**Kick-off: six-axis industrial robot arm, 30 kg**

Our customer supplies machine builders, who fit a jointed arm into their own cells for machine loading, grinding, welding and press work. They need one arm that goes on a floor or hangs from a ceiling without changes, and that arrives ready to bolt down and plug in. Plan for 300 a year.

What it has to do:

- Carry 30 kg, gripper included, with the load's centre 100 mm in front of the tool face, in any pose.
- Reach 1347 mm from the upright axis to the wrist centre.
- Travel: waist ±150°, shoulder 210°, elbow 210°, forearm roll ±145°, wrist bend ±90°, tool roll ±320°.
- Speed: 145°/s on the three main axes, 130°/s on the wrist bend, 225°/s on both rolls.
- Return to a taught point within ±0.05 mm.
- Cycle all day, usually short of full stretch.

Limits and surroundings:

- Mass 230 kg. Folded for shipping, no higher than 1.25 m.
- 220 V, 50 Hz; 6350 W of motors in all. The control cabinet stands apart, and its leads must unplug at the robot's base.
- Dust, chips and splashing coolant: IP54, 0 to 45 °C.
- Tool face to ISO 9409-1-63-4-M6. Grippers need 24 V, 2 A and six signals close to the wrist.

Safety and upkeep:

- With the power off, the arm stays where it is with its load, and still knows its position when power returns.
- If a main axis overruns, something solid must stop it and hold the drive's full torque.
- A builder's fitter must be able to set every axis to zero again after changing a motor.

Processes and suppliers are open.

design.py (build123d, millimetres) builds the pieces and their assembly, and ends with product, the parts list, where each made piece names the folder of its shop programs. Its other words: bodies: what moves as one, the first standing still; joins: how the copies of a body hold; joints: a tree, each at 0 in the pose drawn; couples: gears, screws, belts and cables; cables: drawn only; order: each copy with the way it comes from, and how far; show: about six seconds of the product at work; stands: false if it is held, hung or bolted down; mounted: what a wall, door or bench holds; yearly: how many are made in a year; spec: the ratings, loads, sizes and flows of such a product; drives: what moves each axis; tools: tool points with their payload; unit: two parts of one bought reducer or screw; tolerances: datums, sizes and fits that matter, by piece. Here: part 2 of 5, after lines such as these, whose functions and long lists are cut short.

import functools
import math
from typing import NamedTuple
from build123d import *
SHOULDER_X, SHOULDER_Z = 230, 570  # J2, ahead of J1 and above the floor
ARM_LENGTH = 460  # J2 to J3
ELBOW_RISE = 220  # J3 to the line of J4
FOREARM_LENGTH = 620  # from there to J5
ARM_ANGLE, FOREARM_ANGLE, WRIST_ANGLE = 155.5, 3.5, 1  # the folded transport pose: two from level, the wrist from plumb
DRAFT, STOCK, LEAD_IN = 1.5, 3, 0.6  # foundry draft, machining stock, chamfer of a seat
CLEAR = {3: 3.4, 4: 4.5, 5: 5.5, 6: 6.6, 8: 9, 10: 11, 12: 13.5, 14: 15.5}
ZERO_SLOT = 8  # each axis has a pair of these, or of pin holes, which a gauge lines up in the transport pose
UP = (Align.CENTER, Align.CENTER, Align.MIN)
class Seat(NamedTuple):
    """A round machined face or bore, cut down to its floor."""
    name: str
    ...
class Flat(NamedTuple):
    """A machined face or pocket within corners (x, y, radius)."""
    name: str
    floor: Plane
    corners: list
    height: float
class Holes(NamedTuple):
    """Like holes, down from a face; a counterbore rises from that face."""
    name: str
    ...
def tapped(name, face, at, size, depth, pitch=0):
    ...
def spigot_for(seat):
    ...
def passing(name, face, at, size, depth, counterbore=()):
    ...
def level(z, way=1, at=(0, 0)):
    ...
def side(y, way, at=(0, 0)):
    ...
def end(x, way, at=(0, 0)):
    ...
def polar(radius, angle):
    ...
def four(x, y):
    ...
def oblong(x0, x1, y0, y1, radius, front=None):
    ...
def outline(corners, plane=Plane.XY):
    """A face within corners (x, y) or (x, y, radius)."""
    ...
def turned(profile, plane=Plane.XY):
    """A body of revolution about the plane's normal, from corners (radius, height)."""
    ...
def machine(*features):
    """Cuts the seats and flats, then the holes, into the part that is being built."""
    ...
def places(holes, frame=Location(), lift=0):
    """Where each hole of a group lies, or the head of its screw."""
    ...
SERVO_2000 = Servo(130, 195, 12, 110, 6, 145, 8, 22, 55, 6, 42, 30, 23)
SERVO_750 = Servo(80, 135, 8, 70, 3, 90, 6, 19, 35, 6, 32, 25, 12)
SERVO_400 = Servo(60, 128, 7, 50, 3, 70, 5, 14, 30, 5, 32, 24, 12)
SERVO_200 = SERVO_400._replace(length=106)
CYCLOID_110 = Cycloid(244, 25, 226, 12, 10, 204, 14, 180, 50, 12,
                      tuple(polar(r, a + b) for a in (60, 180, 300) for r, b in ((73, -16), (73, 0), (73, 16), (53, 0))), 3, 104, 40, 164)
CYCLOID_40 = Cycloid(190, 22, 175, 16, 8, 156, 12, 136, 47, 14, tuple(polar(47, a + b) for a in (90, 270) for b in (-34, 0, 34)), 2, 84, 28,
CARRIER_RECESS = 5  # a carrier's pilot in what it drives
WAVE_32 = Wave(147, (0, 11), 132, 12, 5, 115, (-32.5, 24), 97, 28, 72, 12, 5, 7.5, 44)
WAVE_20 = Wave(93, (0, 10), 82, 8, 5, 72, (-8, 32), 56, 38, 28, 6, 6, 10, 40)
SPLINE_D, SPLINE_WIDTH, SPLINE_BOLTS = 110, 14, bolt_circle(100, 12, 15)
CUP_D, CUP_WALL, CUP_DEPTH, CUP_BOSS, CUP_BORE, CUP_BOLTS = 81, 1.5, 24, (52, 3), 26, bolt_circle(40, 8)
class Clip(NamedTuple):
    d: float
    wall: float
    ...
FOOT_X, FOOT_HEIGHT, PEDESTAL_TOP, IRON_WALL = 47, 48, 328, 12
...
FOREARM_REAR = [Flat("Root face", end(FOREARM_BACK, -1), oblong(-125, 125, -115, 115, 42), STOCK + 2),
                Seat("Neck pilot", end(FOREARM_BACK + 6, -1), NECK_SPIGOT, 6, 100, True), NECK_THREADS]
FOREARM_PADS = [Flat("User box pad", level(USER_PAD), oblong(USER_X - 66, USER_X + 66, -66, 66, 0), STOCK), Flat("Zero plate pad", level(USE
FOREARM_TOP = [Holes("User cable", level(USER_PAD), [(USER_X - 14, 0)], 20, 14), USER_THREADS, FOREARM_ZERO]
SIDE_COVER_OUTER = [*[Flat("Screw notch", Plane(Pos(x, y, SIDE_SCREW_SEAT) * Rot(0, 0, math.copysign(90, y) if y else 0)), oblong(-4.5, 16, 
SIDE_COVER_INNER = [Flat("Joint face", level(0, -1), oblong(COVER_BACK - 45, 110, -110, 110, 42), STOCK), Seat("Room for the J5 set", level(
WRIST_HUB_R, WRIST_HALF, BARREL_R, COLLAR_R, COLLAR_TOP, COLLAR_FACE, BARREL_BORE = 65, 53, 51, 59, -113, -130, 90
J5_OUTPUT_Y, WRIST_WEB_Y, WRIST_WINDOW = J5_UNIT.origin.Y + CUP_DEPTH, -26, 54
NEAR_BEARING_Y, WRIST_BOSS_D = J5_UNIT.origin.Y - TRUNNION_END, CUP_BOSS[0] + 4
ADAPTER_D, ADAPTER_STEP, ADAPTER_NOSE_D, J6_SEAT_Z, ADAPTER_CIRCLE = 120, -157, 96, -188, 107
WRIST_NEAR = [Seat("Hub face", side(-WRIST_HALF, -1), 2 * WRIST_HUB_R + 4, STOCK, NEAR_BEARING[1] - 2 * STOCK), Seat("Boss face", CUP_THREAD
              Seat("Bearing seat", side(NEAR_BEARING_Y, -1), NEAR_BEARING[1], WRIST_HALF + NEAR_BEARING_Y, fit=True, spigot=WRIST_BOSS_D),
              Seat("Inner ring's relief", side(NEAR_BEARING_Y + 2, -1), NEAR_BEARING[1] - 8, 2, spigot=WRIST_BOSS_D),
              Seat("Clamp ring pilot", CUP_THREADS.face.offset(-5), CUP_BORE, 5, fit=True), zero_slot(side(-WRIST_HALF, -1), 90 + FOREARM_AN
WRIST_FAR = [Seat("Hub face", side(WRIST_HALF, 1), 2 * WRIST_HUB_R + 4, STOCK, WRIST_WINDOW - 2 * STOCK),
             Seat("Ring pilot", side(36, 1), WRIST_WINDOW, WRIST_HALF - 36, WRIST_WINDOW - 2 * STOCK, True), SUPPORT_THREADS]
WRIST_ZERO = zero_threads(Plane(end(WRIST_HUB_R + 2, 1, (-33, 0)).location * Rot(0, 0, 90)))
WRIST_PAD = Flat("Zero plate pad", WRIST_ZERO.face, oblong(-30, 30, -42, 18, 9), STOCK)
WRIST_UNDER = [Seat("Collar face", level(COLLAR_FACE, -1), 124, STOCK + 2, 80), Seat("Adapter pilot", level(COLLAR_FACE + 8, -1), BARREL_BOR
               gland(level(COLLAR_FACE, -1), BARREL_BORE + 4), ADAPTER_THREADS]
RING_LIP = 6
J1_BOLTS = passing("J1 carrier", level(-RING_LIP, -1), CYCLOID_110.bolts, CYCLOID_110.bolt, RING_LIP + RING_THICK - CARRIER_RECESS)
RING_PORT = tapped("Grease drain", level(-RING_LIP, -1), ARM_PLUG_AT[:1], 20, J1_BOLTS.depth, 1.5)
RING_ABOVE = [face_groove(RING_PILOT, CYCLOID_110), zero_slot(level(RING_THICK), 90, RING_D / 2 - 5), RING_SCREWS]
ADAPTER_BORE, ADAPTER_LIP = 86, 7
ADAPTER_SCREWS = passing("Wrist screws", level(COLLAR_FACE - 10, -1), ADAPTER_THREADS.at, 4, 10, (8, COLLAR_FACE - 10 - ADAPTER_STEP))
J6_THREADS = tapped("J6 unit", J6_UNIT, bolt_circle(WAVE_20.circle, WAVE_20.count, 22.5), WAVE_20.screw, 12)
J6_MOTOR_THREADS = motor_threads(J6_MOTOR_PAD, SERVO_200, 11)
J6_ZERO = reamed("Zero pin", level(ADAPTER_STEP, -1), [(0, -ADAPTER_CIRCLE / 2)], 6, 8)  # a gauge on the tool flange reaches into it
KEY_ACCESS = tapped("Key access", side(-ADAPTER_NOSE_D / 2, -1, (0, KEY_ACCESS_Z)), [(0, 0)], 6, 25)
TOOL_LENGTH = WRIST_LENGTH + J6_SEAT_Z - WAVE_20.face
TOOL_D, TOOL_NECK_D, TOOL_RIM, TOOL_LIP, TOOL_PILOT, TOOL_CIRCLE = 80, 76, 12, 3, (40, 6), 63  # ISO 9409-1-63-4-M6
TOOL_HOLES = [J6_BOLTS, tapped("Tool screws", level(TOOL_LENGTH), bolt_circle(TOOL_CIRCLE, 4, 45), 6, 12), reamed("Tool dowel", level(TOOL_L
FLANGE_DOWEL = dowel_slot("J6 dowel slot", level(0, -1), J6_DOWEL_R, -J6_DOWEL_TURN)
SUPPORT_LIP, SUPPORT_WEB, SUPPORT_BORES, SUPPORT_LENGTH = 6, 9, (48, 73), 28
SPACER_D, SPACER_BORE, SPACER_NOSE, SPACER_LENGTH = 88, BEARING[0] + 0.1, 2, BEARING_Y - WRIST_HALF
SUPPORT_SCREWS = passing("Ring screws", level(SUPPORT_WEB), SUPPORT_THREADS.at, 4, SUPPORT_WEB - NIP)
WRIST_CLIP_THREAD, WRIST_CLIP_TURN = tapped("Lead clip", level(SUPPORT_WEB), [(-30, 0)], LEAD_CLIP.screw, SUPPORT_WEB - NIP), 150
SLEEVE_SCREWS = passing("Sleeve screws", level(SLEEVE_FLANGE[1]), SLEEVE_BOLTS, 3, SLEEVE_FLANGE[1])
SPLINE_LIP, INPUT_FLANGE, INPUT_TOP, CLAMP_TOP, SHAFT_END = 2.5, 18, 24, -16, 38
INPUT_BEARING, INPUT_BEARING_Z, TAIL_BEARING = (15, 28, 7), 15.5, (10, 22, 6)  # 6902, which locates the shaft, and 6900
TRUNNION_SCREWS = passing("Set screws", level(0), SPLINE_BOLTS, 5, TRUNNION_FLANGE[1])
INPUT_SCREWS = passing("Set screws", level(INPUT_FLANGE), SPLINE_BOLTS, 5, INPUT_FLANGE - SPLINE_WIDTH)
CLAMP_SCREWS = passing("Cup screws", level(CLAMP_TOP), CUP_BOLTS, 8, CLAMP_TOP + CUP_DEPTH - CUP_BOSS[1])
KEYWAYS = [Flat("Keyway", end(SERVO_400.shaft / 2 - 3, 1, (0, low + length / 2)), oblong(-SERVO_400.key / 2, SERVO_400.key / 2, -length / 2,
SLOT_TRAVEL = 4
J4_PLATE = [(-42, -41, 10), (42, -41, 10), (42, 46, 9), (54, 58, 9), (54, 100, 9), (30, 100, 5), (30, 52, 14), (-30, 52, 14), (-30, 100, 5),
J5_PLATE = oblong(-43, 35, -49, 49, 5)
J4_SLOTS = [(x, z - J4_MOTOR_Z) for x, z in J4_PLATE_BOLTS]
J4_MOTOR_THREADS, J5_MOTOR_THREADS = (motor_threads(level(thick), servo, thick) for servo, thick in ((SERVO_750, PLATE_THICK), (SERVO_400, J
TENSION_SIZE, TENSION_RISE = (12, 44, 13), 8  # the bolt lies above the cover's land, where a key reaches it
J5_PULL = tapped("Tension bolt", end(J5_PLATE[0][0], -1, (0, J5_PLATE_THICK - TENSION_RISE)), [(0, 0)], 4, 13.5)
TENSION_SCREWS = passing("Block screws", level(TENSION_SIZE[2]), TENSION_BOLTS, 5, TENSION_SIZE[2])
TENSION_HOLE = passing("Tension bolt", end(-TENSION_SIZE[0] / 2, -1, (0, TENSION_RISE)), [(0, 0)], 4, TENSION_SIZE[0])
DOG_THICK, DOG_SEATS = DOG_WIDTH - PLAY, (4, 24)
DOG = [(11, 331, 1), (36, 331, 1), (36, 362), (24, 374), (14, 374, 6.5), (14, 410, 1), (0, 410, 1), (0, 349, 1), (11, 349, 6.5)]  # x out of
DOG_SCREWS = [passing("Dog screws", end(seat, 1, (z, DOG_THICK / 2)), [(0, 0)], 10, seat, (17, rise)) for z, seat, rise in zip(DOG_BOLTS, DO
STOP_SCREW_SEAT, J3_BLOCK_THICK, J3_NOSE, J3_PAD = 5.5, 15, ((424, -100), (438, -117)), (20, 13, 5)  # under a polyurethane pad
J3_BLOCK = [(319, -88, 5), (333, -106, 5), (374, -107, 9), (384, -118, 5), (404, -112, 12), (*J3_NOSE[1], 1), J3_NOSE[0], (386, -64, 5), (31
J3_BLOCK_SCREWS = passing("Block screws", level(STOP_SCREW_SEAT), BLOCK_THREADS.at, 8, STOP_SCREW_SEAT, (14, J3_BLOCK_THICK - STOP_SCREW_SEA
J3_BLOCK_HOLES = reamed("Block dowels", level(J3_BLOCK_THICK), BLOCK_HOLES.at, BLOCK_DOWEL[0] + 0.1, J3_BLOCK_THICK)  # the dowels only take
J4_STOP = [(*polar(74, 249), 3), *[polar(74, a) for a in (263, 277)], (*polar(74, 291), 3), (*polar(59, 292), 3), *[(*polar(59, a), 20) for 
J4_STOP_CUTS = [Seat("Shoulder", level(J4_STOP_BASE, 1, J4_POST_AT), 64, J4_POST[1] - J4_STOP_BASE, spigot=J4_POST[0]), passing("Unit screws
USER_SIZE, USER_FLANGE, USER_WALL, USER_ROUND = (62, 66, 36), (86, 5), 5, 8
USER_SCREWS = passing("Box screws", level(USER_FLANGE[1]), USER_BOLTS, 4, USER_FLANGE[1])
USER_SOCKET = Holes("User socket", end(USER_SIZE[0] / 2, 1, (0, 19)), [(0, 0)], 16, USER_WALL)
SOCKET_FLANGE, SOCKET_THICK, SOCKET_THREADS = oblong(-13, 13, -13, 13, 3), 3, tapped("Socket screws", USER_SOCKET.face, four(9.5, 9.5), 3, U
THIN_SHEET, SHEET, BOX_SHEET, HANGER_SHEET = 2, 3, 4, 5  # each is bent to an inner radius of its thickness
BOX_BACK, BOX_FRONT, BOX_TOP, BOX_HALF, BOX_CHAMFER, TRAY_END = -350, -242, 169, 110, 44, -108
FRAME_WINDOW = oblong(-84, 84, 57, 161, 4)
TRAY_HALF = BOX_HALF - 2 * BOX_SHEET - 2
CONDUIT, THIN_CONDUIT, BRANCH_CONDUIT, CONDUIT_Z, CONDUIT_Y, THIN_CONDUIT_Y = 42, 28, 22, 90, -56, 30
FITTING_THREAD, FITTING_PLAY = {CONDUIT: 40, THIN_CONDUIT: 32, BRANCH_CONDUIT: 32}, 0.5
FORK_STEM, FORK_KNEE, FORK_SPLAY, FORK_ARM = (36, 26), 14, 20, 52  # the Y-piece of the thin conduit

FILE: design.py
PANEL_BOLTS = [(y, z) for y in (-93, 93) for z in (72, 148)]
CONNECTOR_AT, CONNECTOR_CUT, CONNECTOR_BOLTS, CONNECTOR_FLANGE = [(28, 84), (28, 136)], (82, 35), four(51.5, 16), oblong(-56.5, 56.5, -21.5, 21.5, 4)  # heavy-duty panel housing, size 16 B
BOARD_AT, BOARD_SIZE, BOARD_BOLTS, STANDOFF = (-56, 104), (50, 44, 1.6), four(21, 18), 8
CELL_PLUGS, ENCODER_PLUG = [(-9, 15), (9, 15)], (0, -14)  # on the board
HATCH_AT, HATCH, HATCH_WINDOW, HATCH_BOLTS = (-299, 99), oblong(-43, 43, -39, 39, 5), oblong(-29, 29, -29, 29, 3), four(36, 33)  # in the box's far side, with the cells on it
CELL_Y, CELL_SIZE, CELL_CLIP = 8.5, (14.5, 50.5), Clip(14, 1, 13, 10, 1, 4)  # the clip is tight on the cell
SADDLE_THICK, SADDLE_WIDTH = 2, 16
CONDUIT_CLIPS, TWIN_GAP = (Clip(CONDUIT, 2.8, 32, 15, 2, 6), Clip(FORK_STEM[0], 2.8, 29, 15, 2, 6)), 46  # DIN 3016, whose long tab leaves the screw free
TWIN_FEET = (-CONDUIT_CLIPS[0].reach, TWIN_GAP + CONDUIT_CLIPS[1].reach)
# Each conduit is held at the box and on the turret only. Between them it lies in one free turn, which opens and closes as J1 swings; an acetal fender keeps it off the throat's edge
GUIDE, GUIDE_THICK, GUIDE_ROUND = [(22, 150, 9), (22, 240, 9), (-12, 240, 12), (-12, 162, 12), (2, 150, 12)], 24, 8
GUIDE_BOLTS = [(9, z) for z in (192, 210, 228)]
BRACKET_Y, BRACKET_TIP, BRACKET_Z, BRACKET_EDGE, BRACKET_EAR = -185, -2, (184, 238), -164, 9
# An angle under the near screws of the J4 motor's plate carries the elbow's loom clip
LOOM_FOOT_X, LOOM_FOOT_Y, LOOM_FOOT_Z, LOOM_LEG_Y, ELBOW_CLIP_AT = J4_PLATE_X - PLATE_THICK, -55, (204, 242), -33, (50, 196.5)
LOOM_LEG = [(72, LOOM_FOOT_Z[0], 4), (62, 191, 4), (41, 191, 4), (41, 218, 6), (80, LOOM_FOOT_Z[1], 6)]
HANGER_X, HANGER_KNEE, HANGER_DROOP, HANGER_RUN, HANGER_HEAD, HANGER_HALF, HANGER_CLIPS = -88, -152, 45, 92, (52, -102), 24, (76, -60)
ZERO_PLATE = [(-19.5, -7, 2), (19.5, -7, 2), (19.5, 7, 2), (ZERO_SLOT / 2, 7), (ZERO_SLOT / 2, 1, 1), (-ZERO_SLOT / 2, 1, 1), (-ZERO_SLOT / 2, 7), (-19.5, 7, 2)]

# ---- Where the links stand
ELBOW_AT = (SHOULDER_X + polar(ARM_LENGTH, ARM_ANGLE)[0], 0, SHOULDER_Z + polar(ARM_LENGTH, ARM_ANGLE)[1])
ARM = side(ARM_Y, -1, SHOULDER).location * Rot(0, 0, ARM_ANGLE)
ELBOW = Pos(ELBOW_AT) * Rot(0, -FOREARM_ANGLE, 0)
NECK = ELBOW * Pos(0, 0, ELBOW_RISE)
FOREARM = NECK * Pos(FOREARM_LENGTH, 0, 0)
WRIST = Pos(FOREARM.position) * Rot(0, WRIST_ANGLE, 0)


# ---- Castings: each is a body with its machining stock, less its cores, then machined
def drawn(corners, near, far, y=0):
    """An outline in x and z, drawn out with draft to both sides of the parting at y."""
    with BuildPart() as block:
        for amount, way in ((near, -1), (far, 1)):
            if amount:
                face = outline(corners, side(y, -1))
                extrude(face if way < 0 else -face, amount, taper=DRAFT)
    return block.part


def column_plan(inset, z):
    half = COLUMN_HALF - inset
    with BuildSketch(level(z)) as plan:
        with BuildLine():
            Polyline((COLUMN_CORNER - inset / 2, half), (COLUMN_BACK + inset, half), (COLUMN_BACK + inset, -half), (COLUMN_CORNER - inset / 2, -half))
            ThreePointArc((COLUMN_CORNER - inset / 2, -half), (COLUMN_FRONT - inset, 0), (COLUMN_CORNER - inset / 2, half))
        make_face()
        fillet(plan.vertices(), 24)
    return plan.sketch


@functools.cache
def pedestal_body():
    quarter = FOOT_QUARTER + [(-x, y, r) for x, y, r in FOOT_QUARTER[::-1]]
    with BuildPart() as feet:
        extrude(outline(quarter + [(-x, -y, r) for x, y, r in quarter], level(-STOCK, 1, (FOOT_X, 0))), FOOT_HEIGHT + STOCK, taper=DRAFT)
        fillet(feet.edges().group_by(Axis.Z)[-1], 5)
    with BuildPart() as pedestal:
        extrude(column_plan(0, -STOCK), COLUMN_TOP + STOCK, taper=1.1)
        fillet(pedestal.edges().group_by(Axis.Z)[-1], 14)
        add(feet.part)
        fillet(pedestal.edges(Select.NEW).filter_by_position(Axis.Z, 0, COLUMN_TOP), 8)
        add(turned([(0, 180), (CROWN_R, 180), (CROWN_R - 3, PEDESTAL_TOP + STOCK, 9), (0, PEDESTAL_TOP + STOCK)], level(0, 1, (CROWN_X, 0))))
        fillet(pedestal.edges(Select.NEW).filter_by_position(Axis.Z, 190, PEDESTAL_TOP), 8)
        extrude(outline(THROAT, side(0, -1)), 200, both=True, mode=Mode.SUBTRACT)
    return pedestal.part


@functools.cache
def pedestal_core():
    ceiling, inner = PEDESTAL_TOP - CROWN_PLATE, CROWN_R - IRON_WALL - 2
    with BuildPart() as core:
        extrude(column_plan(IRON_WALL, 12), COLUMN_TOP - IRON_WALL - 12, taper=1.1)
        fillet(core.edges().filter_by(Plane.XY), 8)
        add(turned([(0, 190), (inner, 190), (inner - 1, ceiling, 8), (0, ceiling)], level(0, 1, (CROWN_X, 0))))
        for way in (-1, 1):  # bosses behind the eye bolts
            add(turned([(0, 0), (24, 0), (18, 36, 5), (0, 36)], side(way * EYE_SEAT, -way, EYE_AT)), mode=Mode.SUBTRACT)
        add(turned([(0, 0), (22, 0), (18, 14, 5), (0, 14)], level(ceiling, -1, (J1_STOP_X, 0))), mode=Mode.SUBTRACT)  # boss under the stop pin
        add(turned([(0, ceiling - 1), (RING_SPIGOT / 2 - STOCK, ceiling - 1), (RING_SPIGOT / 2 - STOCK, PEDESTAL_TOP + STOCK), (RING_SPIGOT / 2 - 6, PEDESTAL_TOP + 40), (0, PEDESTAL_TOP + 40)]))
        add(turned([(0, -40), (SOLE_OPENING_R - 3, -40), (SOLE_OPENING_R, -STOCK), (SOLE_OPENING_R, 13), (0, 13)], level(0, 1, (SOLE_OPENING_X, 0))))
    return core.part


@functools.cache
def pedestal_casting():
    with BuildPart() as pedestal:
        add(pedestal_body())
        add(pedestal_core(), mode=Mode.SUBTRACT)
        rim = outline(THROAT, side(0, -1)).outer_wire()
        on_rim = lambda point: point.Z > FOOT_HEIGHT + 1 and rim.distance_to((point.X, 0, point.Z)) < 1e-3
        fillet([e for e in pedestal.edges() if all(on_rim(e @ t) for t in (0.2, 0.5, 0.8)) and e.bounding_box().size.X + e.bounding_box().size.Z > 0.01], THROAT_ROUND)
        with Locations((THROAT_X + CLAMP_PAD[0] / 2, CLAMP_BOLTS_Y, sum(CLAMP_BOLTS_Z) / 2)):  # the conduit bracket's pad
            Box(*CLAMP_PAD)
    return pedestal.part


def make_pedestal():
    with BuildPart() as pedestal:
        add(pedestal_casting())
        machine(*PEDESTAL_UNDER, *PEDESTAL_ABOVE, *PEDESTAL_SIDES[0], *PEDESTAL_SIDES[1], *PEDESTAL_FRONT, PEDESTAL_ZERO, TERMINAL_THREAD, TRAY_THREADS, PEDESTAL_EARTH, CLAMP_THREADS)
    return pedestal.part


def turret_flare():
    """The blend in which the web's near face runs out on the drum."""
    ridge = [(60, -138, 400), (68, -130, 428), (78, -106, 450), (84, -84, 470), (88, -68, 492), (92, -60, 520)]
    return Solid.make_loft([outline([(WEB_BACK + 2, -10), (x, y, 10), (172, -52, 20), (172, -10)], level(z)).outer_wire() for x, y, z in ridge])


@functools.cache
def turret_body():
    low, top = NOSE_Z - STOCK - 2, J1_MOTOR_Z + STOCK + 2
    with BuildPart() as web:
        add(drawn([(WEB_BACK, low + 0.5), (260, low + 0.5), (260, 560), (150, 640), (WEB_BACK, 602, 10)], WEB_NEAR, SHOULDER_FAR - 4))
        with Locations((NOSE_FRONT - 100, 0, 300)):  # the nose is round
            Cylinder(100, 400, align=UP, mode=Mode.INTERSECT)
    with BuildPart() as turret:
        add(turned([(0, low - 2), (DRUM_R, low - 2), (DRUM_R, 434, 22), (90, 478, 8), (90, top + 2), (0, top + 2)]))
        add(drawn(oblong(-170, 170, low, top, 0), 170, 170), mode=Mode.INTERSECT)
        add(web.part)
        add(turret_flare())
        add(drawn([(-114, 440), (-70, 440), (-70, top - 0.5), (-114, top - 0.5, 4)], HANGER_HALF + 2, HANGER_HALF + 2))  # the hanger's boss
        add(drawn([(-80, 410), (-16, 410), (-16, top - 0.5, 4), (-80, top - 0.5, 4)], 0, 140))  # the branch bracket's boss
        back, front = TURRET_EYE[0] - TURRET_EYE_BOSS, TURRET_EYE[0] + TURRET_EYE_BOSS
        add(drawn([(back, 436), (front, 436), (front, top - 0.5, 4), (back, top - 0.5, 4)], 0, TURRET_EYE[1] + TURRET_EYE_BOSS))  # the eye bolt's boss
        add(turned([(0, RING_FACE_Y), (SHOULDER_R - 2, RING_FACE_Y, 4), (SHOULDER_R, 0), (SHOULDER_R - 1, SHOULDER_FAR, 16), (90, SHOULDER_FAR, 6),
                    (88, J2_MOTOR_Y + STOCK), (0, J2_MOTOR_Y + STOCK)], side(0, 1, SHOULDER)))
        add(drawn(oblong(210, 272, 690, 713, 4), -RING_FACE_Y - 1, 18))  # mastering pad
        add(drawn([(196, 443), (208, 421, 5), (222, 405, 5), (255, 405, 5), (255, 443), (230, 442)], -LUG_Y, 18))  # forward stop
        add(drawn([(WEB_BACK + 1, 540, 4), (100, 540, 4), (105, 593, 2), (WEB_BACK + 1, 597, 2)], -LUG_Y, 0))  # backward stop, its face radial
    return turret.part


def cycloid_core(unit, size, recess, pad, radius, wall=18):
    """The grease room between a reducer and its motor, with a print at each end."""
    mouth, pilot, neck = size.d / 2 - 1, size.body / 2 - STOCK, SERVO_2000.pilot / 2 - STOCK
    back = (pad.origin - unit.origin).dot(unit.z_dir)
    with BuildPart() as core:
        add(turned([(0, recess + 45), (mouth - 2, recess + 45), (mouth, recess + 1), (mouth, STOCK), (pilot, STOCK), (pilot, -28), *radius,
                    (neck, back + wall), (neck, back - 16), (neck - 2, back - 45), (0, back - 45)], unit))
        boss = turned([(0, 0), (0, -MOTOR_BOSS[1]), (MOTOR_BOSS[0] / 2 - 2, -MOTOR_BOSS[1], 3), (MOTOR_BOSS[0] / 2 + 2, 0)])
        add([place * boss for place in places(motor_threads(pad, SERVO_2000, 0))], mode=Mode.SUBTRACT)
    return core.part

@functools.cache
def turret_cores():
    with BuildPart() as waist:
        add(cycloid_core(J1_UNIT, CYCLOID_110, J1_SEAT - NOSE_Z + 5, J1_MOTOR_PAD, [(137, -28, 4), (137, -38, 4), (84, -76, 6)]))
        extrude(outline(oblong(DOG_X - 10, DOG_X + 10, -28, 28, 6), level(400)), 50, mode=Mode.SUBTRACT)  # boss behind the dog's slot
    with BuildPart() as nose:
        extrude(outline([(160, -48, 8), (181, -48, 8), (197, -5, 40), (195, 20, 8), (160, 20, 8)], level(300)), 120)
        fillet(nose.edges().group_by(Axis.Z)[-1], 6)
    shoulder = cycloid_core(J2_UNIT, CYCLOID_110, CYCLOID_110.flange, J2_MOTOR_PAD, [(125, -28, 6), (125, -69, 10), (86, -69, 6), (80, -76, 6)])
    return waist.part, shoulder, nose.part


def make_turret():
    with BuildPart() as turret:
        add(turret_body())
        add(list(turret_cores()), mode=Mode.SUBTRACT)
        machine(*TURRET_UNDER, *TURRET_ABOVE, *TURRET_NEAR, *TURRET_FAR, *TURRET_BACK)
    return turret.part


def arm_plan(z, inset):
    """The upper arm's outline at height z."""
    hub = [Vector(*polar(HUB_R - inset, a), z) for a in (-62, 180, 94)]
    tip = [Vector(ARM_LENGTH, 0, z) + Vector(*polar(TIP_R - inset, a)) for a in (82, 0, -108)]
    back = [hub[2], *[Vector(x, y - inset, z) for x, y in ARM_BACK_EDGE], tip[0]]
    front = [tip[2], *[Vector(x, y + inset, z) for x, y in ARM_FRONT_EDGE], hub[0]]
    way = lambda angle: Vector(*polar(1, angle))
    return Wire([Edge.make_three_point_arc(*hub), Edge.make_spline(back, [way(4), way(-8)]), Edge.make_three_point_arc(*tip), Edge.make_spline(front, [way(162), way(208)])])


@functools.cache
def arm_body():
    slope = math.tan(math.radians(DRAFT))
    with BuildPart() as rib:
        extrude(outline([(-30, 20), (-30, DISH_FLOOR + 4), (DISH_R + 4, ARM_THICK - 14), (DISH_R + 4, 20)], side(0, -1)), 6, both=True)
        extrude(outline([(-7, 19), (7, 19), (4, ARM_THICK), (-4, ARM_THICK)], end(0, 1)), 150, both=True, mode=Mode.INTERSECT)
        fillet(rib.edges().sort_by(SortBy.LENGTH)[-4:].group_by(Axis.Z)[-1], 3)
    with BuildPart() as trough:
        loft([outline(TROUGH_FLOOR, level(ARM_FLOOR)), outline(TROUGH_BRIM, level(ARM_THICK + 1))], ruled=True)
        extrude(outline([(SADDLE_X - 22, 30), (SADDLE_X + 22, 30), (SADDLE_X + 13, 70), (SADDLE_X - 13, 70)], side(0, -1)), 150, both=True, mode=Mode.SUBTRACT)
    with BuildPart() as arm:
        add(Solid.make_loft([arm_plan(-STOCK, 0), arm_plan(ARM_THICK + 2, (ARM_THICK + 2 + STOCK) * slope)], True))
        extrude(outline(ARM_SIDE_VIEW, side(0, -1)), 150, both=True, mode=Mode.INTERSECT)
        fillet([e for e in arm.edges() if e.bounding_box().min.Z > 25 and e.geom_type != GeomType.LINE], 4)
        add(trough.part, mode=Mode.SUBTRACT)
        add(turned([(0, DISH_FLOOR), (DISH_R - 7, DISH_FLOOR, 10), (DISH_R + 2, ARM_THICK + 2), (0, ARM_THICK + 2)]), mode=Mode.SUBTRACT)
        add(rib.part, rotation=(0, 0, RIB_TURN))
        extrude(outline([(470, -4, 2), (390, 17, 4), (392, -15, 4)], level(ARM_FLOOR + 1)), -14, taper=6, mode=Mode.SUBTRACT)
    return arm.part


@functools.cache
def arm_cores():
    with BuildPart() as pockets:
        for corners in ARM_POCKETS:
            extrude(outline(corners, level(-25)), 25 + ARM_FLOOR - ARM_SHELL)
        fillet(pockets.edges().group_by(Axis.Z)[-1], 5)
        with Locations(*[(*at, -25) for at in (J2_STOP_AT, J3_STOP_AT, (340, 80))]):  # bosses of the stops
            Cylinder(24, 80, align=UP, mode=Mode.SUBTRACT)
    return pockets.part


def make_upper_arm():
    with BuildPart() as arm:
        add(arm_body())
        add(arm_cores(), mode=Mode.SUBTRACT)
        machine(*ARM_INNER, *ARM_OUTER)
    return arm.part


def goose_section(back, throat, half, full, wall):
    back, throat = Vector(back[0], 0, back[1]), Vector(throat[0], 0, throat[1])
    middle, along, size = (back + throat) / 2, (back - throat).normalized(), (back - throat).length / 2 - wall
    bulge = lambda v: math.copysign(abs(v) ** (2 / full), v)
    ring = [polar(1, a) for a in (0, 8, 24, 45, 66, 82, 90, 98, 114, 135, 156, 172)]
    ring += [(-c, -s) for c, s in ring]
    points = [middle + along * (size * bulge(round(c, 9))) + Vector(0, (half - wall) * bulge(round(s, 9)), 0) for c, s in ring]
    return Wire([Edge.make_spline(points, periodic=True)])


@functools.cache
def goose_neck(wall=0):
    return Solid.make_loft([goose_section(*row, wall) for row in GOOSE_NECK])


def behind_seam(shift=0):
    """All that lies on the rear cover's side of the joint; shift moves the joint toward the cover."""
    corner = (SEAM_X - shift, SEAM_Z + shift * math.tan(math.radians(45 - SEAM_SLOPE / 2)))
    foot = polar(260, 180 + SEAM_SLOPE)
    with BuildPart() as region:
        extrude(outline([(*corner, SEAM_R - shift), (corner[0], 360), (corner[0] + foot[0], 360), (corner[0] + foot[0], corner[1] + foot[1])], side(0, -1)), 130, both=True)
    return region.part


def cover_bosses(low, high, radii=(8, 8, 8)):
    with BuildPart() as bosses:
        for place, radius in zip(places(COVER_THREADS, lift=low), radii):
            with Locations(place):
                Cylinder(radius, high - low, align=UP)
    return bosses.part


@functools.cache
def elbow_body():
    line = end(0, 1, J4_LINE)
    with BuildPart() as elbow:
        add(goose_neck())
        add(turned([(0, RING_FACE_Y), (ELBOW_R - 2, RING_FACE_Y, 3), (ELBOW_R, 0), (ELBOW_R - 2, ELBOW_FAR, 8), (0, ELBOW_FAR)], side(0, 1)))
        fillet(elbow.edges(Select.NEW), 6)
        add(turned([(0, J4_FLANGE_BACK - 4), (76, J4_FLANGE_BACK - 4), (J4_FLANGE_R, J4_FLANGE_BACK, 3), (J4_FLANGE_R, J4_FLANGE_FRONT + STOCK), (0, J4_FLANGE_FRONT + STOCK + 2)], line))
        add(drawn(oblong(116, 176, 270, 306, 4), 34, 34))  # pad for a dress pack
        for low, high in ZERO_LUGS:
            add(drawn(oblong(188, J4_FLANGE_FRONT + 2, ELBOW_RISE + low, ELBOW_RISE + high, 2), 12, 12))
        for way in (-1, 1):
            loft([outline([(-half, -half, r), (half, -half, r), (*tip, r), (-half, half, r)], side(way * y, -1, PORT_AT)) for y, half, tip, r in PORT_BOSS], ruled=True)
        lug = outline(ELBOW_LUG, side(ELBOW_LUG_BACK, -1))
        extrude(lug, ELBOW_LUG_BACK - LUG_Y, taper=DRAFT)
        loft([lug, outline(LUG_BUTTRESS, side(0, -1))], ruled=True)
    return elbow.part


@functools.cache
def elbow_room():
    """The dry room of the J4 drive."""
    with BuildPart() as room:
        add(goose_neck(ALU_WALL))
        with Locations(side(0, 1)):
            Cylinder(ELBOW_R - 4, 200, mode=Mode.SUBTRACT)
        with Locations(end(J4_SEAT_X - 22, 1, J4_LINE)):  # the ring that carries the unit
            Box(260, 260, 80, align=UP, mode=Mode.SUBTRACT)
        for way in (-1, 1):  # ledges of the motor plate
            extrude(outline([(way * 38, 204, 6), (way * 90, 204), (way * 90, 242), (way * 38, 242, 6)], end(J4_PLATE_X - STOCK, 1)), 22, mode=Mode.SUBTRACT)
        add(cover_bosses(-18, 80, (9.5, 9.5, 8)), mode=Mode.SUBTRACT)
    return room.part.solids().sort_by(SortBy.VOLUME)[-1]


@functools.cache
def elbow_cores():
    mouth, pilot = J4_RECESS / 2 - STOCK, WAVE_32.body / 2 - STOCK
    front = turned([(0, -30), (pilot, -30), (pilot, STOCK), (mouth, STOCK), (mouth, 70), (0, 70)], J4_UNIT)
    with BuildPart() as grease:
        add(cycloid_core(J3_UNIT, CYCLOID_40, CYCLOID_40.flange, J3_MOTOR_PAD, [(92, -28, 6), (92, -74, 6)]))
        add(turned([(0, STOCK), (83, STOCK), (83, 24), (81, 60), (0, 60)], J3_MOTOR_PAD))
    ports = turned(oblong(0, PORT_CORE / 2, -PORT_Y - 30, PORT_Y + 30, 0), side(0, 1, PORT_AT))
    return front, grease.part, ports


def make_elbow():
    with BuildPart() as elbow:
        add(elbow_body())
        add(cover_bosses(-18, 2))
        add([elbow_room(), *elbow_cores()], mode=Mode.SUBTRACT)
        add(behind_seam(), mode=Mode.SUBTRACT)
        machine(*ELBOW_NEAR, *ELBOW_FAR_SIDE, *ELBOW_FRONT, *ELBOW_BACK[1:], COVER_THREADS)
    return elbow.part


def make_elbow_cover():
    with BuildPart() as cover:
        add(goose_neck())
        add(cover_bosses(-2, COVER_EAR))
        add(elbow_room(), mode=Mode.SUBTRACT)
        add(behind_seam(), mode=Mode.INTERSECT)
        machine(*COVER_SCALLOPS, COVER_SCREWS)
    return cover.part


@functools.cache
def neck_body():
    with BuildPart() as neck:
        add(turned([(0, NECK_BACK - 10), (J4_FLANGE_R, NECK_BACK - 10), (J4_FLANGE_R, NECK_FLANGE - 3, 4), (NECK_WAIST_R, NECK_FLANGE + 5, 14),
                    (NECK_WAIST_R, NECK_FRONT), (0, NECK_FRONT)], end(0, 1)))
        add(drawn(oblong(NECK_BACK - STOCK - 2, NECK_FRONT + 20, -100, 100, 0), 100, 100), mode=Mode.INTERSECT)
        add(drawn(oblong(NECK_SQUARE - 4, NECK_FRONT + 4 + STOCK + 2, -FOREARM_HALF_HEIGHT - 1, FOREARM_HALF_HEIGHT + 1, 2.5), FOREARM_HALF_WIDTH - 1, FOREARM_HALF_WIDTH - 1))
        for low, high in ZERO_LUGS:
            add(drawn(oblong(NECK_BACK - 2, NECK_FLANGE - 4, low, high, 2), 12, 12))
    return neck.part


def neck_core():
    return turned([(0, NECK_WEB_X + STOCK), (54, NECK_WEB_X + STOCK, 8), (57, 250, 20), (57, 280, 20), (50, NECK_SQUARE, 20), (50, NECK_FRONT + 70), (0, NECK_FRONT + 70)], end(0, 1))


def make_neck():
    with BuildPart() as neck:
        add(neck_body())
        add(neck_core(), mode=Mode.SUBTRACT)
        machine(*NECK_REAR, *NECK_AHEAD, NECK_UNDERCUT, SLEEVE_THREADS)
    return neck.part


@functools.cache
def forearm_body():
    half, wide = FOREARM_HALF_HEIGHT + 1, FOREARM_HALF_WIDTH + STOCK
    with BuildPart() as forearm:
        add(drawn(oblong(FOREARM_BACK - STOCK - 2, half, -half, half, 3, half), wide, wide))
        add(drawn(oblong(-308, -286, 60, 78, 3), 58, 58))  # pad for a hose holder
        add(drawn(oblong(USER_X - 45, USER_X + 45, 60, USER_PAD + STOCK, 3), 36, 36))
        add(drawn(oblong(-22, 22, 55, USER_PAD + STOCK + 1, 3), wide - 4, 0))
        for deck, y, way in ((DECK, BELT_DECK_Y, -1), (FAR_DECK, DECK_Y, 1)):
            inset = [(x + math.copysign(STOCK, -120 - x), y - math.copysign(STOCK, y), r - STOCK) for x, y, r in deck]
            extrude(outline(inset, side(way * (wide + 1), way)), y + STOCK - wide - 1, taper=3, mode=Mode.SUBTRACT)
        extrude(outline(oblong(FORK_ROOT + 4, -68, -50, 50, 10), side(-wide, -1)), DECK_Y - wide, taper=3, mode=Mode.SUBTRACT)  # keeps the cheek's wall even
    return forearm.part


@functools.cache
def forearm_core():
    with BuildPart() as core:
        with Locations(((FOREARM_BACK + 14 + FORK_ROOT - 8) / 2, 0, 0)):
            Box(FORK_ROOT - 8 - FOREARM_BACK - 14, 2 * FORK_HALF, 2 * (FOREARM_HALF_HEIGHT - 9))
        fillet(core.edges(), 5)
        extrude(outline(oblong(FOREARM_BACK + 24, FORK_ROOT - 13, -52, 52, 8), side(0, -1)), BELT_DECK_Y - BELT_DECK_THICK)
        extrude(outline(oblong(J5_MOTOR_X - 46, J5_MOTOR_X + 35, -33, 33, 6), side(0, -1)), 110)  # the motor's window
        extrude(outline(oblong(-270, -154, -46, 46, 12), side(0, 1)), 110)
        with Locations(end(FOREARM_BACK + 30, -1)):
            Cylinder(50, 80, align=UP)
    with BuildPart() as fork:
        extrude(outline(oblong(FORK_ROOT, 110, -FORK_HALF, FORK_HALF, 14)), 100, both=True)
        for d, start in ((NEAR_BEARING[0] - 2 * STOCK, side(0, -1)), (TRUNNION_FLANGE[0] - 2 * STOCK, TRUNNION_SEAT.offset(STOCK)), (BEARING[1] - 12, side(0, 1))):
            with Locations(start):
                Cylinder(d / 2, 110 - abs(start.origin.Y), align=UP)
    return core.part, fork.part


def make_forearm():
    with BuildPart() as forearm:
        add(forearm_body())
        add(list(forearm_core()), mode=Mode.SUBTRACT)
        machine(*FOREARM_NEAR, *FOREARM_FAR, *FOREARM_REAR, *FOREARM_PADS, *FOREARM_TOP, J5_BUFFER_THREADS)
    return forearm.part


def cover_plan(z, inset, corner=6):
    half = COVER_HALF - inset
    return outline(oblong(COVER_BACK + inset, half, -half, half, corner, half), level(z))


@functools.cache
def side_cover_body():
    with BuildPart() as cover:
        loft([cover_plan(-STOCK, -0.1), cover_plan(COVER_HEIGHT - 12, 0.6), cover_plan(COVER_HEIGHT - 9, 3), cover_plan(COVER_HEIGHT, 28, 8)], ruled=True)
    return cover.part


@functools.cache
def side_cover_core():
    with BuildPart() as core:
        loft([cover_plan(-18, 5.5), cover_plan(-STOCK, 4.5), cover_plan(COVER_HEIGHT - 16, 5), cover_plan(COVER_HEIGHT - 12, 7), cover_plan(COVER_HEIGHT - COVER_WALL, 29, 8)], ruled=True)
        with Locations(*[(x, y, -30) for x, y in SIDE_BOLTS]):  # screw bosses
            Cylinder(8.5, 70, align=UP, mode=Mode.SUBTRACT)
    return core.part


def make_side_cover():
    with BuildPart() as cover:
        add(side_cover_body())
        add(side_cover_core(), mode=Mode.SUBTRACT)
        machine(*SIDE_COVER_INNER, *SIDE_COVER_OUTER)
    return cover.part


@functools.cache
def wrist_body():
    wide = WRIST_HALF + STOCK
    with BuildPart() as wrist:
        add(turned([(0, -wide), (WRIST_HUB_R - 1.5, -wide), (WRIST_HUB_R, 0), (WRIST_HUB_R - 1.5, wide), (0, wide)], side(0, 1)))
        add(turned([(0, 0), (0, COLLAR_FACE - STOCK - 2), (COLLAR_R, COLLAR_FACE - STOCK), (COLLAR_R, COLLAR_TOP, 3), (BARREL_R, COLLAR_TOP + 2, 4), (BARREL_R, 0)]), rotation=(0, 0, 45))
        fillet(wrist.edges(Select.NEW), 3)
        add(drawn(oblong(56, WRIST_ZERO.face.origin.X + STOCK, -22, 22, 3), 43, 0))  # the zero plate's pad
    return wrist.part


@functools.cache
def wrist_core():
    with BuildPart() as core:
        add(turned([(0, -10), (0, COLLAR_FACE - 60), (BARREL_BORE / 2 - 1, COLLAR_FACE - 60), (BARREL_BORE / 2 - 1, -10)]))
        add(turned([(0, -40), (WRIST_HUB_R - 8, -40), (WRIST_HUB_R - 8, 40, 5), (WRIST_WINDOW / 2 - STOCK, 40), (WRIST_WINDOW / 2 - STOCK, 60), (22, 95), (0, 95)], side(0, 1)))
        add(turned([(0, -60), (WRIST_HUB_R, -60), (WRIST_HUB_R, WRIST_WEB_Y - 4, 5), (34, WRIST_WEB_Y - 4, 4), (30, WRIST_WEB_Y, 4), (0, WRIST_WEB_Y)], side(0, 1)), mode=Mode.SUBTRACT)
    return core.part


def wrist_recess():
    """The core of the near bearing's recess."""
    wide, boss, floor, top = NEAR_BEARING[1] / 2 - STOCK, WRIST_BOSS_D / 2 + STOCK, NEAR_BEARING_Y - STOCK, J5_OUTPUT_Y - STOCK
    return turned([(0, -90), (wide - 2, -90), (wide, -WRIST_HALF - STOCK), (wide, floor), (boss, floor), (boss, top), (0, top)], side(0, 1))


def make_wrist_body():
    with BuildPart() as wrist:
        add(wrist_body())
        add([wrist_core(), wrist_recess()], mode=Mode.SUBTRACT)
        machine(*WRIST_NEAR, *WRIST_FAR, *WRIST_UNDER, WRIST_PAD, WRIST_ZERO)
    return wrist.part


# ---- Turned pieces: each profile is a list of (radius, height)
def waist_ring_profile():
    r, lip, pilot, floor, c = RING_D / 2, spigot_for(RING_SPIGOT) / 2, CYCLOID_110.carrier / 2, RING_THICK - CARRIER_RECESS, LEAD_IN
    return [(0, -RING_LIP), (lip - c, -RING_LIP), (lip, c - RING_LIP), (lip, 0), (r - c, 0), (r, c), (r, RING_THICK - c), (r - c, RING_THICK),
            (pilot + c, RING_THICK), (pilot, RING_THICK - c), (pilot, floor), (0, floor)]


def make_waist_ring():
    with BuildPart() as ring:
        add(turned(waist_ring_profile()))
        machine(*RING_ABOVE, J1_BOLTS, RING_PORT)
    return ring.part


def j6_adapter_profile():
    top, lip, c = COLLAR_FACE + ADAPTER_LIP, spigot_for(BARREL_BORE + 4) / 2, LEAD_IN
    wide, nose, unit, motor, pocket = ADAPTER_D / 2, ADAPTER_NOSE_D / 2, WAVE_20.body / 2, SERVO_200.pilot / 2, J6_SEAT_Z - WAVE_20.span[0] + 1
    return [(ADAPTER_BORE / 2, top), (lip - c, top), (lip, top - c), (lip, COLLAR_FACE), (wide - c, COLLAR_FACE), (wide, COLLAR_FACE - c), (wide, ADAPTER_STEP + c),
            (wide - c, ADAPTER_STEP), (nose, ADAPTER_STEP), (nose, J6_SEAT_Z + c), (nose - c, J6_SEAT_Z), (unit + c, J6_SEAT_Z), (unit, J6_SEAT_Z + c), (unit, pocket),
            (motor, pocket), (motor, ADAPTER_STEP - c), (motor + c, ADAPTER_STEP), (ADAPTER_BORE / 2, ADAPTER_STEP)]

def make_j6_adapter():
    with BuildPart() as adapter:
        add(turned(j6_adapter_profile()))
        machine(ADAPTER_SCREWS, J6_THREADS, J6_MOTOR_THREADS, KEY_ACCESS, J6_ZERO)
    return adapter.part


def tool_flange_profile():
    neck, rim, seat, pilot, c = TOOL_NECK_D / 2, TOOL_D / 2, WAVE_20.output / 2, TOOL_PILOT[0] / 2, LEAD_IN
    return [(0, 0), (seat, 0), (seat, c - TOOL_LIP), (seat + c, -TOOL_LIP), (neck - c, -TOOL_LIP), (neck, c - TOOL_LIP), (neck, TOOL_LENGTH - TOOL_RIM - 2), (rim, TOOL_LENGTH - TOOL_RIM),
            (rim, TOOL_LENGTH - c), (rim - c, TOOL_LENGTH), (pilot + c, TOOL_LENGTH), (pilot, TOOL_LENGTH - c), (pilot, TOOL_LENGTH - TOOL_PILOT[1]), (0, TOOL_LENGTH - TOOL_PILOT[1])]


def make_tool_flange():
    with BuildPart() as flange:
        add(turned(tool_flange_profile()))
        machine(*TOOL_HOLES, FLANGE_DOWEL)
    return flange.part


def support_ring_profile():
    small, large = (d / 2 for d in SUPPORT_BORES)
    lip, seat, rim, shoulder, c = spigot_for(WRIST_WINDOW) / 2, BEARING[0] / 2, BEARING_SHOULDERS[0] / 2, SPACER_LENGTH + BEARING[2], LEAD_IN
    return [(small + c, -SUPPORT_LIP), (lip - c, -SUPPORT_LIP), (lip, c - SUPPORT_LIP), (lip, NIP), (seat - c, NIP), (seat, NIP + c), (seat, shoulder), (rim, shoulder), (rim, SUPPORT_LENGTH - c),
            (rim - c, SUPPORT_LENGTH), (large + 1.5, SUPPORT_LENGTH), (large, SUPPORT_LENGTH - 1.5), (large, SUPPORT_WEB), (small + 1.5, SUPPORT_WEB), (small, SUPPORT_WEB - 1.5), (small, c - SUPPORT_LIP)]


def make_support_ring():  # its rim clamps the crossed roller's inner ring against the spacer
    with BuildPart() as ring:
        add(turned(support_ring_profile()))
        machine(SUPPORT_SCREWS, WRIST_CLIP_THREAD)
    return ring.part


def bearing_spacer_profile():
    bore, r, nose, step, c = SPACER_BORE / 2, SPACER_D / 2, BEARING_SHOULDERS[0] / 2, SPACER_LENGTH - SPACER_NOSE, 0.3
    return [(bore + c, 0), (r - c, 0), (r, c), (r, step), (nose, SPACER_LENGTH), (bore + c, SPACER_LENGTH), (bore, SPACER_LENGTH - c), (bore, c)]


def make_bearing_spacer():
    with BuildPart() as spacer:
        add(turned(bearing_spacer_profile()))
    return spacer.part


def cable_sleeve_profile():
    bore, outer, rim = SLEEVE_BORE / 2, spigot_for(SLEEVE_D) / 2, SLEEVE_FLANGE[0] / 2
    return [(bore, 4 - SLEEVE_LENGTH), (bore + 0.3, 1.5 - SLEEVE_LENGTH), (bore + 1.1, -SLEEVE_LENGTH), (outer - 0.3, -SLEEVE_LENGTH), (outer, 0.3 - SLEEVE_LENGTH),
            (outer, 0), (rim, 0), (rim, SLEEVE_FLANGE[1]),
            (bore + 1, SLEEVE_FLANGE[1]), (bore, SLEEVE_FLANGE[1] - 1)]


def make_cable_sleeve():
    with BuildPart() as sleeve:
        add(turned(cable_sleeve_profile()))
        machine(SLEEVE_SCREWS)
    return sleeve.part


def trunnion_profile():
    bore, tube, rim, pilot, back, c = TRUNNION_BORE / 2, (NEAR_BEARING[0] - TRUNNION_PLAY) / 2, TRUNNION_FLANGE[0] / 2, SPLINE_D / 2, -TRUNNION_FLANGE[1], LEAD_IN
    return [(bore, TRUNNION_END), (tube - c, TRUNNION_END), (tube, TRUNNION_END + c), (tube, back), (rim, back), (rim, SPLINE_LIP), (pilot + c, SPLINE_LIP), (pilot, SPLINE_LIP - c), (pilot, 0), (bore, 0)]


def make_j5_trunnion():  # it centres the circular spline and carries the wrist's near bearing
    with BuildPart() as trunnion:
        add(turned(trunnion_profile()))
        machine(TRUNNION_SCREWS)
    return trunnion.part


def input_cover_profile():
    rim, pilot, relief, seat, lip, c = TRUNNION_FLANGE[0] / 2, SPLINE_D / 2, CUP_D / 2 + 1, INPUT_BEARING[1] / 2, SPLINE_WIDTH - SPLINE_LIP, LEAD_IN
    floor = INPUT_BEARING_Z + INPUT_BEARING[2]
    return [(pilot + c, lip), (rim, lip), (rim, INPUT_FLANGE), (45, INPUT_FLANGE), (20, INPUT_TOP), (seat - 2, INPUT_TOP), (seat - 2, floor), (seat, floor), (seat, INPUT_BEARING_Z + c),
            (seat + c, INPUT_BEARING_Z), (relief, INPUT_BEARING_Z), (relief, SPLINE_WIDTH), (pilot, SPLINE_WIDTH), (pilot, lip + c)]


def make_j5_input_cover():
    with BuildPart() as cover:
        add(turned(input_cover_profile()))
        machine(INPUT_SCREWS)
    return cover.part


def clamp_ring_profile():
    spigot, rim, seat, under, tip, c = spigot_for(CUP_BORE) / 2, CUP_BOSS[0] / 2, TAIL_BEARING[1] / 2, CUP_BOSS[1] - CUP_DEPTH, -CUP_DEPTH - 4, LEAD_IN
    floor = CLAMP_TOP - TAIL_BEARING[2]
    return [(seat - 2, tip), (spigot - c, tip), (spigot, tip + c), (spigot, under), (rim - c, under), (rim, under + c), (rim, CLAMP_TOP), (seat + c, CLAMP_TOP), (seat, CLAMP_TOP - c), (seat, floor), (seat - 2, floor)]


def make_j5_clamp_ring():  # it centres the flexspline in the wrist and carries the input shaft's tail
    with BuildPart() as ring:
        add(turned(clamp_ring_profile()))
        machine(CLAMP_SCREWS)
    return ring.part


def input_shaft_profile():
    tail, hub, journal, low, c = TAIL_BEARING[0] / 2, SERVO_400.shaft / 2 - 0.01, INPUT_BEARING[0] / 2, CLAMP_TOP - TAIL_BEARING[2], 0.4
    step, top = CLAMP_TOP + 0.5, INPUT_BEARING_Z + INPUT_BEARING[2] - 0.2
    return [(0, low), (tail - c, low), (tail, low + c), (tail, step), (hub - c, step), (hub, step + c), (hub, SPLINE_WIDTH), (journal + 1.5, SPLINE_WIDTH), (journal + 1.5, INPUT_BEARING_Z),
            (journal, INPUT_BEARING_Z), (journal, top - 0.5), (hub, top), (hub, SHAFT_END - c), (hub - c, SHAFT_END), (0, SHAFT_END)]


def make_j5_input_shaft():
    with BuildPart() as shaft:
        add(turned(input_shaft_profile()))
        machine(*KEYWAYS)
    return shaft.part


# ---- Milled pieces
def slots(at, turn, thick):
    return [Flat("Slot", Plane(Pos(x, y, -0.5) * Rot(0, 0, turn)), oblong(-SLOT_TRAVEL - CLEAR[5] / 2, SLOT_TRAVEL + CLEAR[5] / 2, -CLEAR[5] / 2, CLEAR[5] / 2, CLEAR[5] / 2), thick + 0.5) for x, y in at]


J4_PLATE_CUTS = [Seat("Motor pilot", level(-0.5), SERVO_750.pilot, PLATE_THICK + 0.5, SERVO_750.pilot - 3, True), *slots(J4_SLOTS, 90, PLATE_THICK), J4_MOTOR_THREADS]
J5_PLATE_CUTS = [Seat("Motor pilot", level(-0.5), SERVO_400.pilot, J5_PLATE_THICK + 0.5, SERVO_400.pilot - 3, True), *slots(J5_PLATE_BOLTS, 0, J5_PLATE_THICK), J5_MOTOR_THREADS]
TENSION_BLOCK = oblong(-TENSION_SIZE[0] / 2, TENSION_SIZE[0] / 2, -TENSION_SIZE[1] / 2, TENSION_SIZE[1] / 2, 2)
USER_BASE = oblong(-USER_FLANGE[0] / 2, USER_FLANGE[0] / 2, -USER_SIZE[1] / 2, USER_SIZE[1] / 2, 3)
USER_POCKET = Flat("Pocket", level(USER_SIZE[2] - USER_WALL, -1), oblong(USER_WALL - USER_SIZE[0] / 2, USER_SIZE[0] / 2 - USER_WALL, USER_WALL + 2 - USER_SIZE[1] / 2, USER_SIZE[1] / 2 - USER_WALL - 2, 9), USER_SIZE[2] - USER_WALL)


def plate(corners, thick, *features):
    with BuildPart() as part:
        extrude(outline(corners), thick)
        machine(*features)
    return part.part


def make_j4_motor_plate():
    return plate(J4_PLATE, PLATE_THICK, *J4_PLATE_CUTS)


def make_j5_motor_plate():
    return plate(J5_PLATE, J5_PLATE_THICK, *J5_PLATE_CUTS, J5_PULL)


def make_tension_block():
    return plate(TENSION_BLOCK, TENSION_SIZE[2], TENSION_SCREWS, TENSION_HOLE)


def make_stop_dog():
    return plate(DOG, DOG_THICK, *DOG_SCREWS)


def make_j3_stop_block():
    return plate(J3_BLOCK, J3_BLOCK_THICK, J3_BLOCK_SCREWS, J3_BLOCK_HOLES)


def make_j4_stop_block():
    return plate(J4_STOP, J4_POST[1], *J4_STOP_CUTS)


def make_user_box():
    with BuildPart() as box:
        Box(*USER_SIZE, align=UP)
        fillet(box.edges().filter_by(Axis.X).group_by(Axis.Z)[-1], USER_ROUND)
        extrude(outline(USER_BASE), USER_FLANGE[1])
        machine(USER_POCKET, USER_SCREWS, USER_SOCKET, SOCKET_THREADS)
    return box.part


# ---- Sheet pieces
BOX_SIDE = [(BOX_BACK, FOOT_HEIGHT), (BOX_FRONT, FOOT_HEIGHT), (BOX_FRONT, BOX_TOP - BOX_CHAMFER, 4), (BOX_FRONT - BOX_CHAMFER, BOX_TOP, 4), (BOX_BACK, BOX_TOP)]
BOX_FLOOR, BOX_INSIDE, CLINCH_SHANK = FOOT_HEIGHT + BOX_SHEET, BOX_HALF - BOX_SHEET, 6.4
BOX_FRAME = [(-BOX_INSIDE, BOX_FLOOR, BOX_SHEET), (BOX_INSIDE, BOX_FLOOR, BOX_SHEET), (BOX_INSIDE, BOX_TOP - THIN_SHEET), (-BOX_INSIDE, BOX_TOP - THIN_SHEET)]
PANEL_THREADS = tapped("Panel", level(BOX_SHEET), PANEL_BOLTS, 4, BOX_SHEET)
TRAY_SCREWS = passing("Tray screws", level(BOX_FLOOR), TRAY_BOLTS, 8, BOX_SHEET)
TRAY_EARTH = Holes("Earth nut", level(BOX_FLOOR), [(-280, 80)], CLINCH_SHANK, BOX_SHEET)
TONGUE_EARTH = tapped("Earth", level(BOX_FLOOR), [(-205, 76)], 5, BOX_SHEET)
HATCH_FACE = side(BOX_HALF, 1, HATCH_AT)
HATCH_THREADS = tapped("Hatch", HATCH_FACE, HATCH_BOLTS, 4, BOX_SHEET)


def spread(centres, pattern):
    return [(x + u, y + v) for x, y in centres for u, v in pattern]


def make_box_tray():
    t, low, inner = BOX_SHEET, FOOT_HEIGHT, BOX_HALF - BOX_SHEET
    with BuildPart() as tray:
        extrude(outline([(-BOX_HALF, BOX_TOP), (-BOX_HALF, low, 2 * t), (BOX_HALF, low, 2 * t), (BOX_HALF, BOX_TOP), (inner, BOX_TOP), (inner, low + t, t), (-inner, low + t, t), (-inner, BOX_TOP)],
                        end(BOX_BACK, 1)), BOX_FRONT - BOX_BACK)
        extrude(outline(BOX_SIDE, side(0, -1)), 2 * BOX_HALF, both=True, mode=Mode.INTERSECT)
        extrude(outline(oblong(BOX_BACK, TRAY_END, -TRAY_HALF, TRAY_HALF, 0, 10), level(low)), t)
        machine(TRAY_SCREWS, TRAY_EARTH, TONGUE_EARTH, Flat("Hatch", HATCH_FACE.offset(-t), HATCH_WINDOW, t), HATCH_THREADS)
    return tray.part


def make_box_frame():
    return plate(BOX_FRAME, BOX_SHEET, Flat("Window", level(0), FRAME_WINDOW, BOX_SHEET), PANEL_THREADS)


def make_box_hood():
    t, knee, low = THIN_SHEET, THIN_SHEET * math.tan(math.radians(22.5)), BOX_FLOOR
    with BuildPart() as hood:
        extrude(outline([(BOX_FRONT, low), (BOX_FRONT, BOX_TOP - BOX_CHAMFER, 2 * t), (BOX_FRONT - BOX_CHAMFER, BOX_TOP, 2 * t), (BOX_BACK, BOX_TOP), (BOX_BACK, BOX_TOP - t),
                         (BOX_FRONT - BOX_CHAMFER - knee, BOX_TOP - t, t), (BOX_FRONT - t, BOX_TOP - BOX_CHAMFER - knee, t), (BOX_FRONT - t, low)], side(0, -1)), BOX_INSIDE, both=True)
        for way in (-1, 1):  # its corners clear the tray's bends
            extrude(outline([(way * (BOX_INSIDE - 3), low), (way * BOX_HALF, low), (way * BOX_HALF, low + 3 + BOX_SHEET)], end(BOX_FRONT - t, 1)), t, mode=Mode.SUBTRACT)
        machine(*[Holes("Fitting", end(BOX_FRONT, 1), [(y, CONDUIT_Z)], FITTING_THREAD[d] + FITTING_PLAY, t) for y, d in ((CONDUIT_Y, CONDUIT), (THIN_CONDUIT_Y, THIN_CONDUIT))])
    return hood.part


PANEL_OUTLINE = oblong(-BOX_HALF, BOX_HALF, FOOT_HEIGHT, BOX_TOP, 3)
CONNECTOR_WINDOW = [(x, y, 2) for x, y in four(CONNECTOR_CUT[0] / 2, CONNECTOR_CUT[1] / 2)]
PANEL_WINDOWS = [[(x + u, y + v, r) for u, v, r in CONNECTOR_WINDOW] for x, y in CONNECTOR_AT]
PANEL_SCREWS = passing("Panel screws", level(BOX_SHEET), PANEL_BOLTS, 4, BOX_SHEET)
CONNECTOR_THREADS = tapped("Connectors", level(BOX_SHEET), spread(CONNECTOR_AT, CONNECTOR_BOLTS), 4, BOX_SHEET)
STANDOFF_THREADS = tapped("Standoffs", level(0, -1), [(x, -y) for x, y in spread([BOARD_AT], BOARD_BOLTS)], 3, BOX_SHEET)
PANEL_EARTH = Holes("Earth nut", level(BOX_SHEET), [(-56, 146)], CLINCH_SHANK, BOX_SHEET)
CLIP_THREADS = tapped("Cell clips", level(0, -1), [(0, way * (CELL_Y + CELL_CLIP.reach)) for way in (-1, 1)], 4, BOX_SHEET)
HATCH_SCREWS = passing("Hatch screws", level(BOX_SHEET), HATCH_BOLTS, 4, BOX_SHEET)


def make_connector_panel():
    return plate(PANEL_OUTLINE, BOX_SHEET, *[Flat("Window", level(0), w, BOX_SHEET) for w in PANEL_WINDOWS], PANEL_SCREWS, CONNECTOR_THREADS, STANDOFF_THREADS, PANEL_EARTH)


def make_battery_hatch():
    return plate(HATCH, BOX_SHEET, HATCH_SCREWS, CLIP_THREADS)


GUIDE_THREADS = tapped("Bracket", level(GUIDE_THICK), GUIDE_BOLTS, 5, 16)
GUIDE_HOLES = passing("Guide screws", side(BRACKET_Y, -1), GUIDE_BOLTS, 5, THIN_SHEET)
BRACKET_SCREWS = passing("Bracket screws", CLAMP_THREADS.face.offset(THIN_SHEET), CLAMP_THREADS.at, 5, THIN_SHEET)


def make_conduit_bracket():
    t, ear = THIN_SHEET, CLAMP_BOLTS_Z[1] + BRACKET_EAR
    with BuildPart() as bracket:
        extrude(outline([(THROAT_X, BRACKET_EDGE), (THROAT_X, BRACKET_Y, 2 * t), (BRACKET_TIP, BRACKET_Y), (BRACKET_TIP, BRACKET_Y + t), (THROAT_X - t, BRACKET_Y + t, t), (THROAT_X - t, BRACKET_EDGE)],
                        level(BRACKET_Z[0])), BRACKET_Z[1] - BRACKET_Z[0])
        extrude(outline(oblong(THROAT_X - 2 * t - 2, THROAT_X + 1, BRACKET_Y - 1, BRACKET_EDGE + 1, 0), level(ear)), BRACKET_Z[1] - ear, mode=Mode.SUBTRACT)  # the foot is as long as its pad
        machine(GUIDE_HOLES, BRACKET_SCREWS)
    return bracket.part


def make_conduit_guide():
    with BuildPart() as guide:
        extrude(outline(GUIDE), GUIDE_THICK)
        fillet(guide.faces().filter_by(Plane.XY).edges(), GUIDE_ROUND)
        machine(GUIDE_THREADS)
    return guide.part


LOOM_FOOT_HOLES = passing("Plate screws", end(LOOM_FOOT_X - THIN_SHEET, -1), J4_PLATE_BOLTS[:2], 5, THIN_SHEET)
LOOM_LEG_HOLE = passing("Loom clip", side(LOOM_LEG_Y - THIN_SHEET, -1, ELBOW_CLIP_AT), [(0, LOOM_CLIP.reach)], LOOM_CLIP.screw, THIN_SHEET)


def make_loom_bracket():
    t, x, y, (low, high) = THIN_SHEET, LOOM_FOOT_X, LOOM_LEG_Y, LOOM_FOOT_Z
    with BuildPart() as bracket:
        extrude(outline([(x, LOOM_FOOT_Y), (x, y, 2 * t), (x - 3 * t, y), (x - 3 * t, y - t), (x - t, y - t, t), (x - t, LOOM_FOOT_Y)], level(low)), high - low)
        extrude(outline([(x - 3 * t, low), *LOOM_LEG, (x - 3 * t, high)], side(y, -1)), t)
        machine(LOOM_FOOT_HOLES, LOOM_LEG_HOLE)
    return bracket.part


CAP_SCREWS = passing("Cap screws", level(SHEET), CAP_THREADS.at, 3, SHEET)


def make_bearing_cap():  # it clamps the crossed roller's outer ring in the cheek
    with BuildPart() as cap:
        rod(CAP_D, 0, SHEET)
        rod(BEARING_SHOULDERS[1], 0, SHEET, Mode.SUBTRACT)
        machine(CAP_SCREWS)
    return cap.part


def angle_holes(heights):
    return Holes("Fittings", end(0, -1), [(0, z) for z in heights], FITTING_THREAD[THIN_CONDUIT] + FITTING_PLAY, SHEET)


def angle_bracket(heights, bolts):
    """An angle at which conduits end: they come along x."""
    t, top = SHEET, heights[-1] + ANGLE_HALF
    with BuildPart() as angle:
        extrude(outline([(0, 0, 2 * t), (ANGLE_FOOT, 0), (ANGLE_FOOT, t), (t, t, t), (t, top), (0, top)], side(0, -1)), ANGLE_HALF, both=True)
        machine(angle_holes(heights), passing("Screws", level(t), bolts, 5, t))
    return angle.part


def make_branch_bracket():
    return angle_bracket(BRANCH_HOLES, BRANCH_BOLTS)


def make_j3_lead_bracket():
    return angle_bracket(J3_LEAD_HOLES, J3_LEAD_BOLTS)


HANGER_SLOPE = Pos(HANGER_KNEE, 0, J1_MOTOR_Z + HANGER_SHEET) * Rot(0, -HANGER_DROOP, 0)  # the top of its drooping end
CLIP_FACE = Plane(HANGER_SLOPE * Pos(-HANGER_CLIPS[0], HANGER_CLIPS[1]) * Rot(0, 0, 90))
CLIP_HOLES = passing("Conduit clips", CLIP_FACE, [(x, 0) for x in TWIN_FEET], 6, HANGER_SHEET)
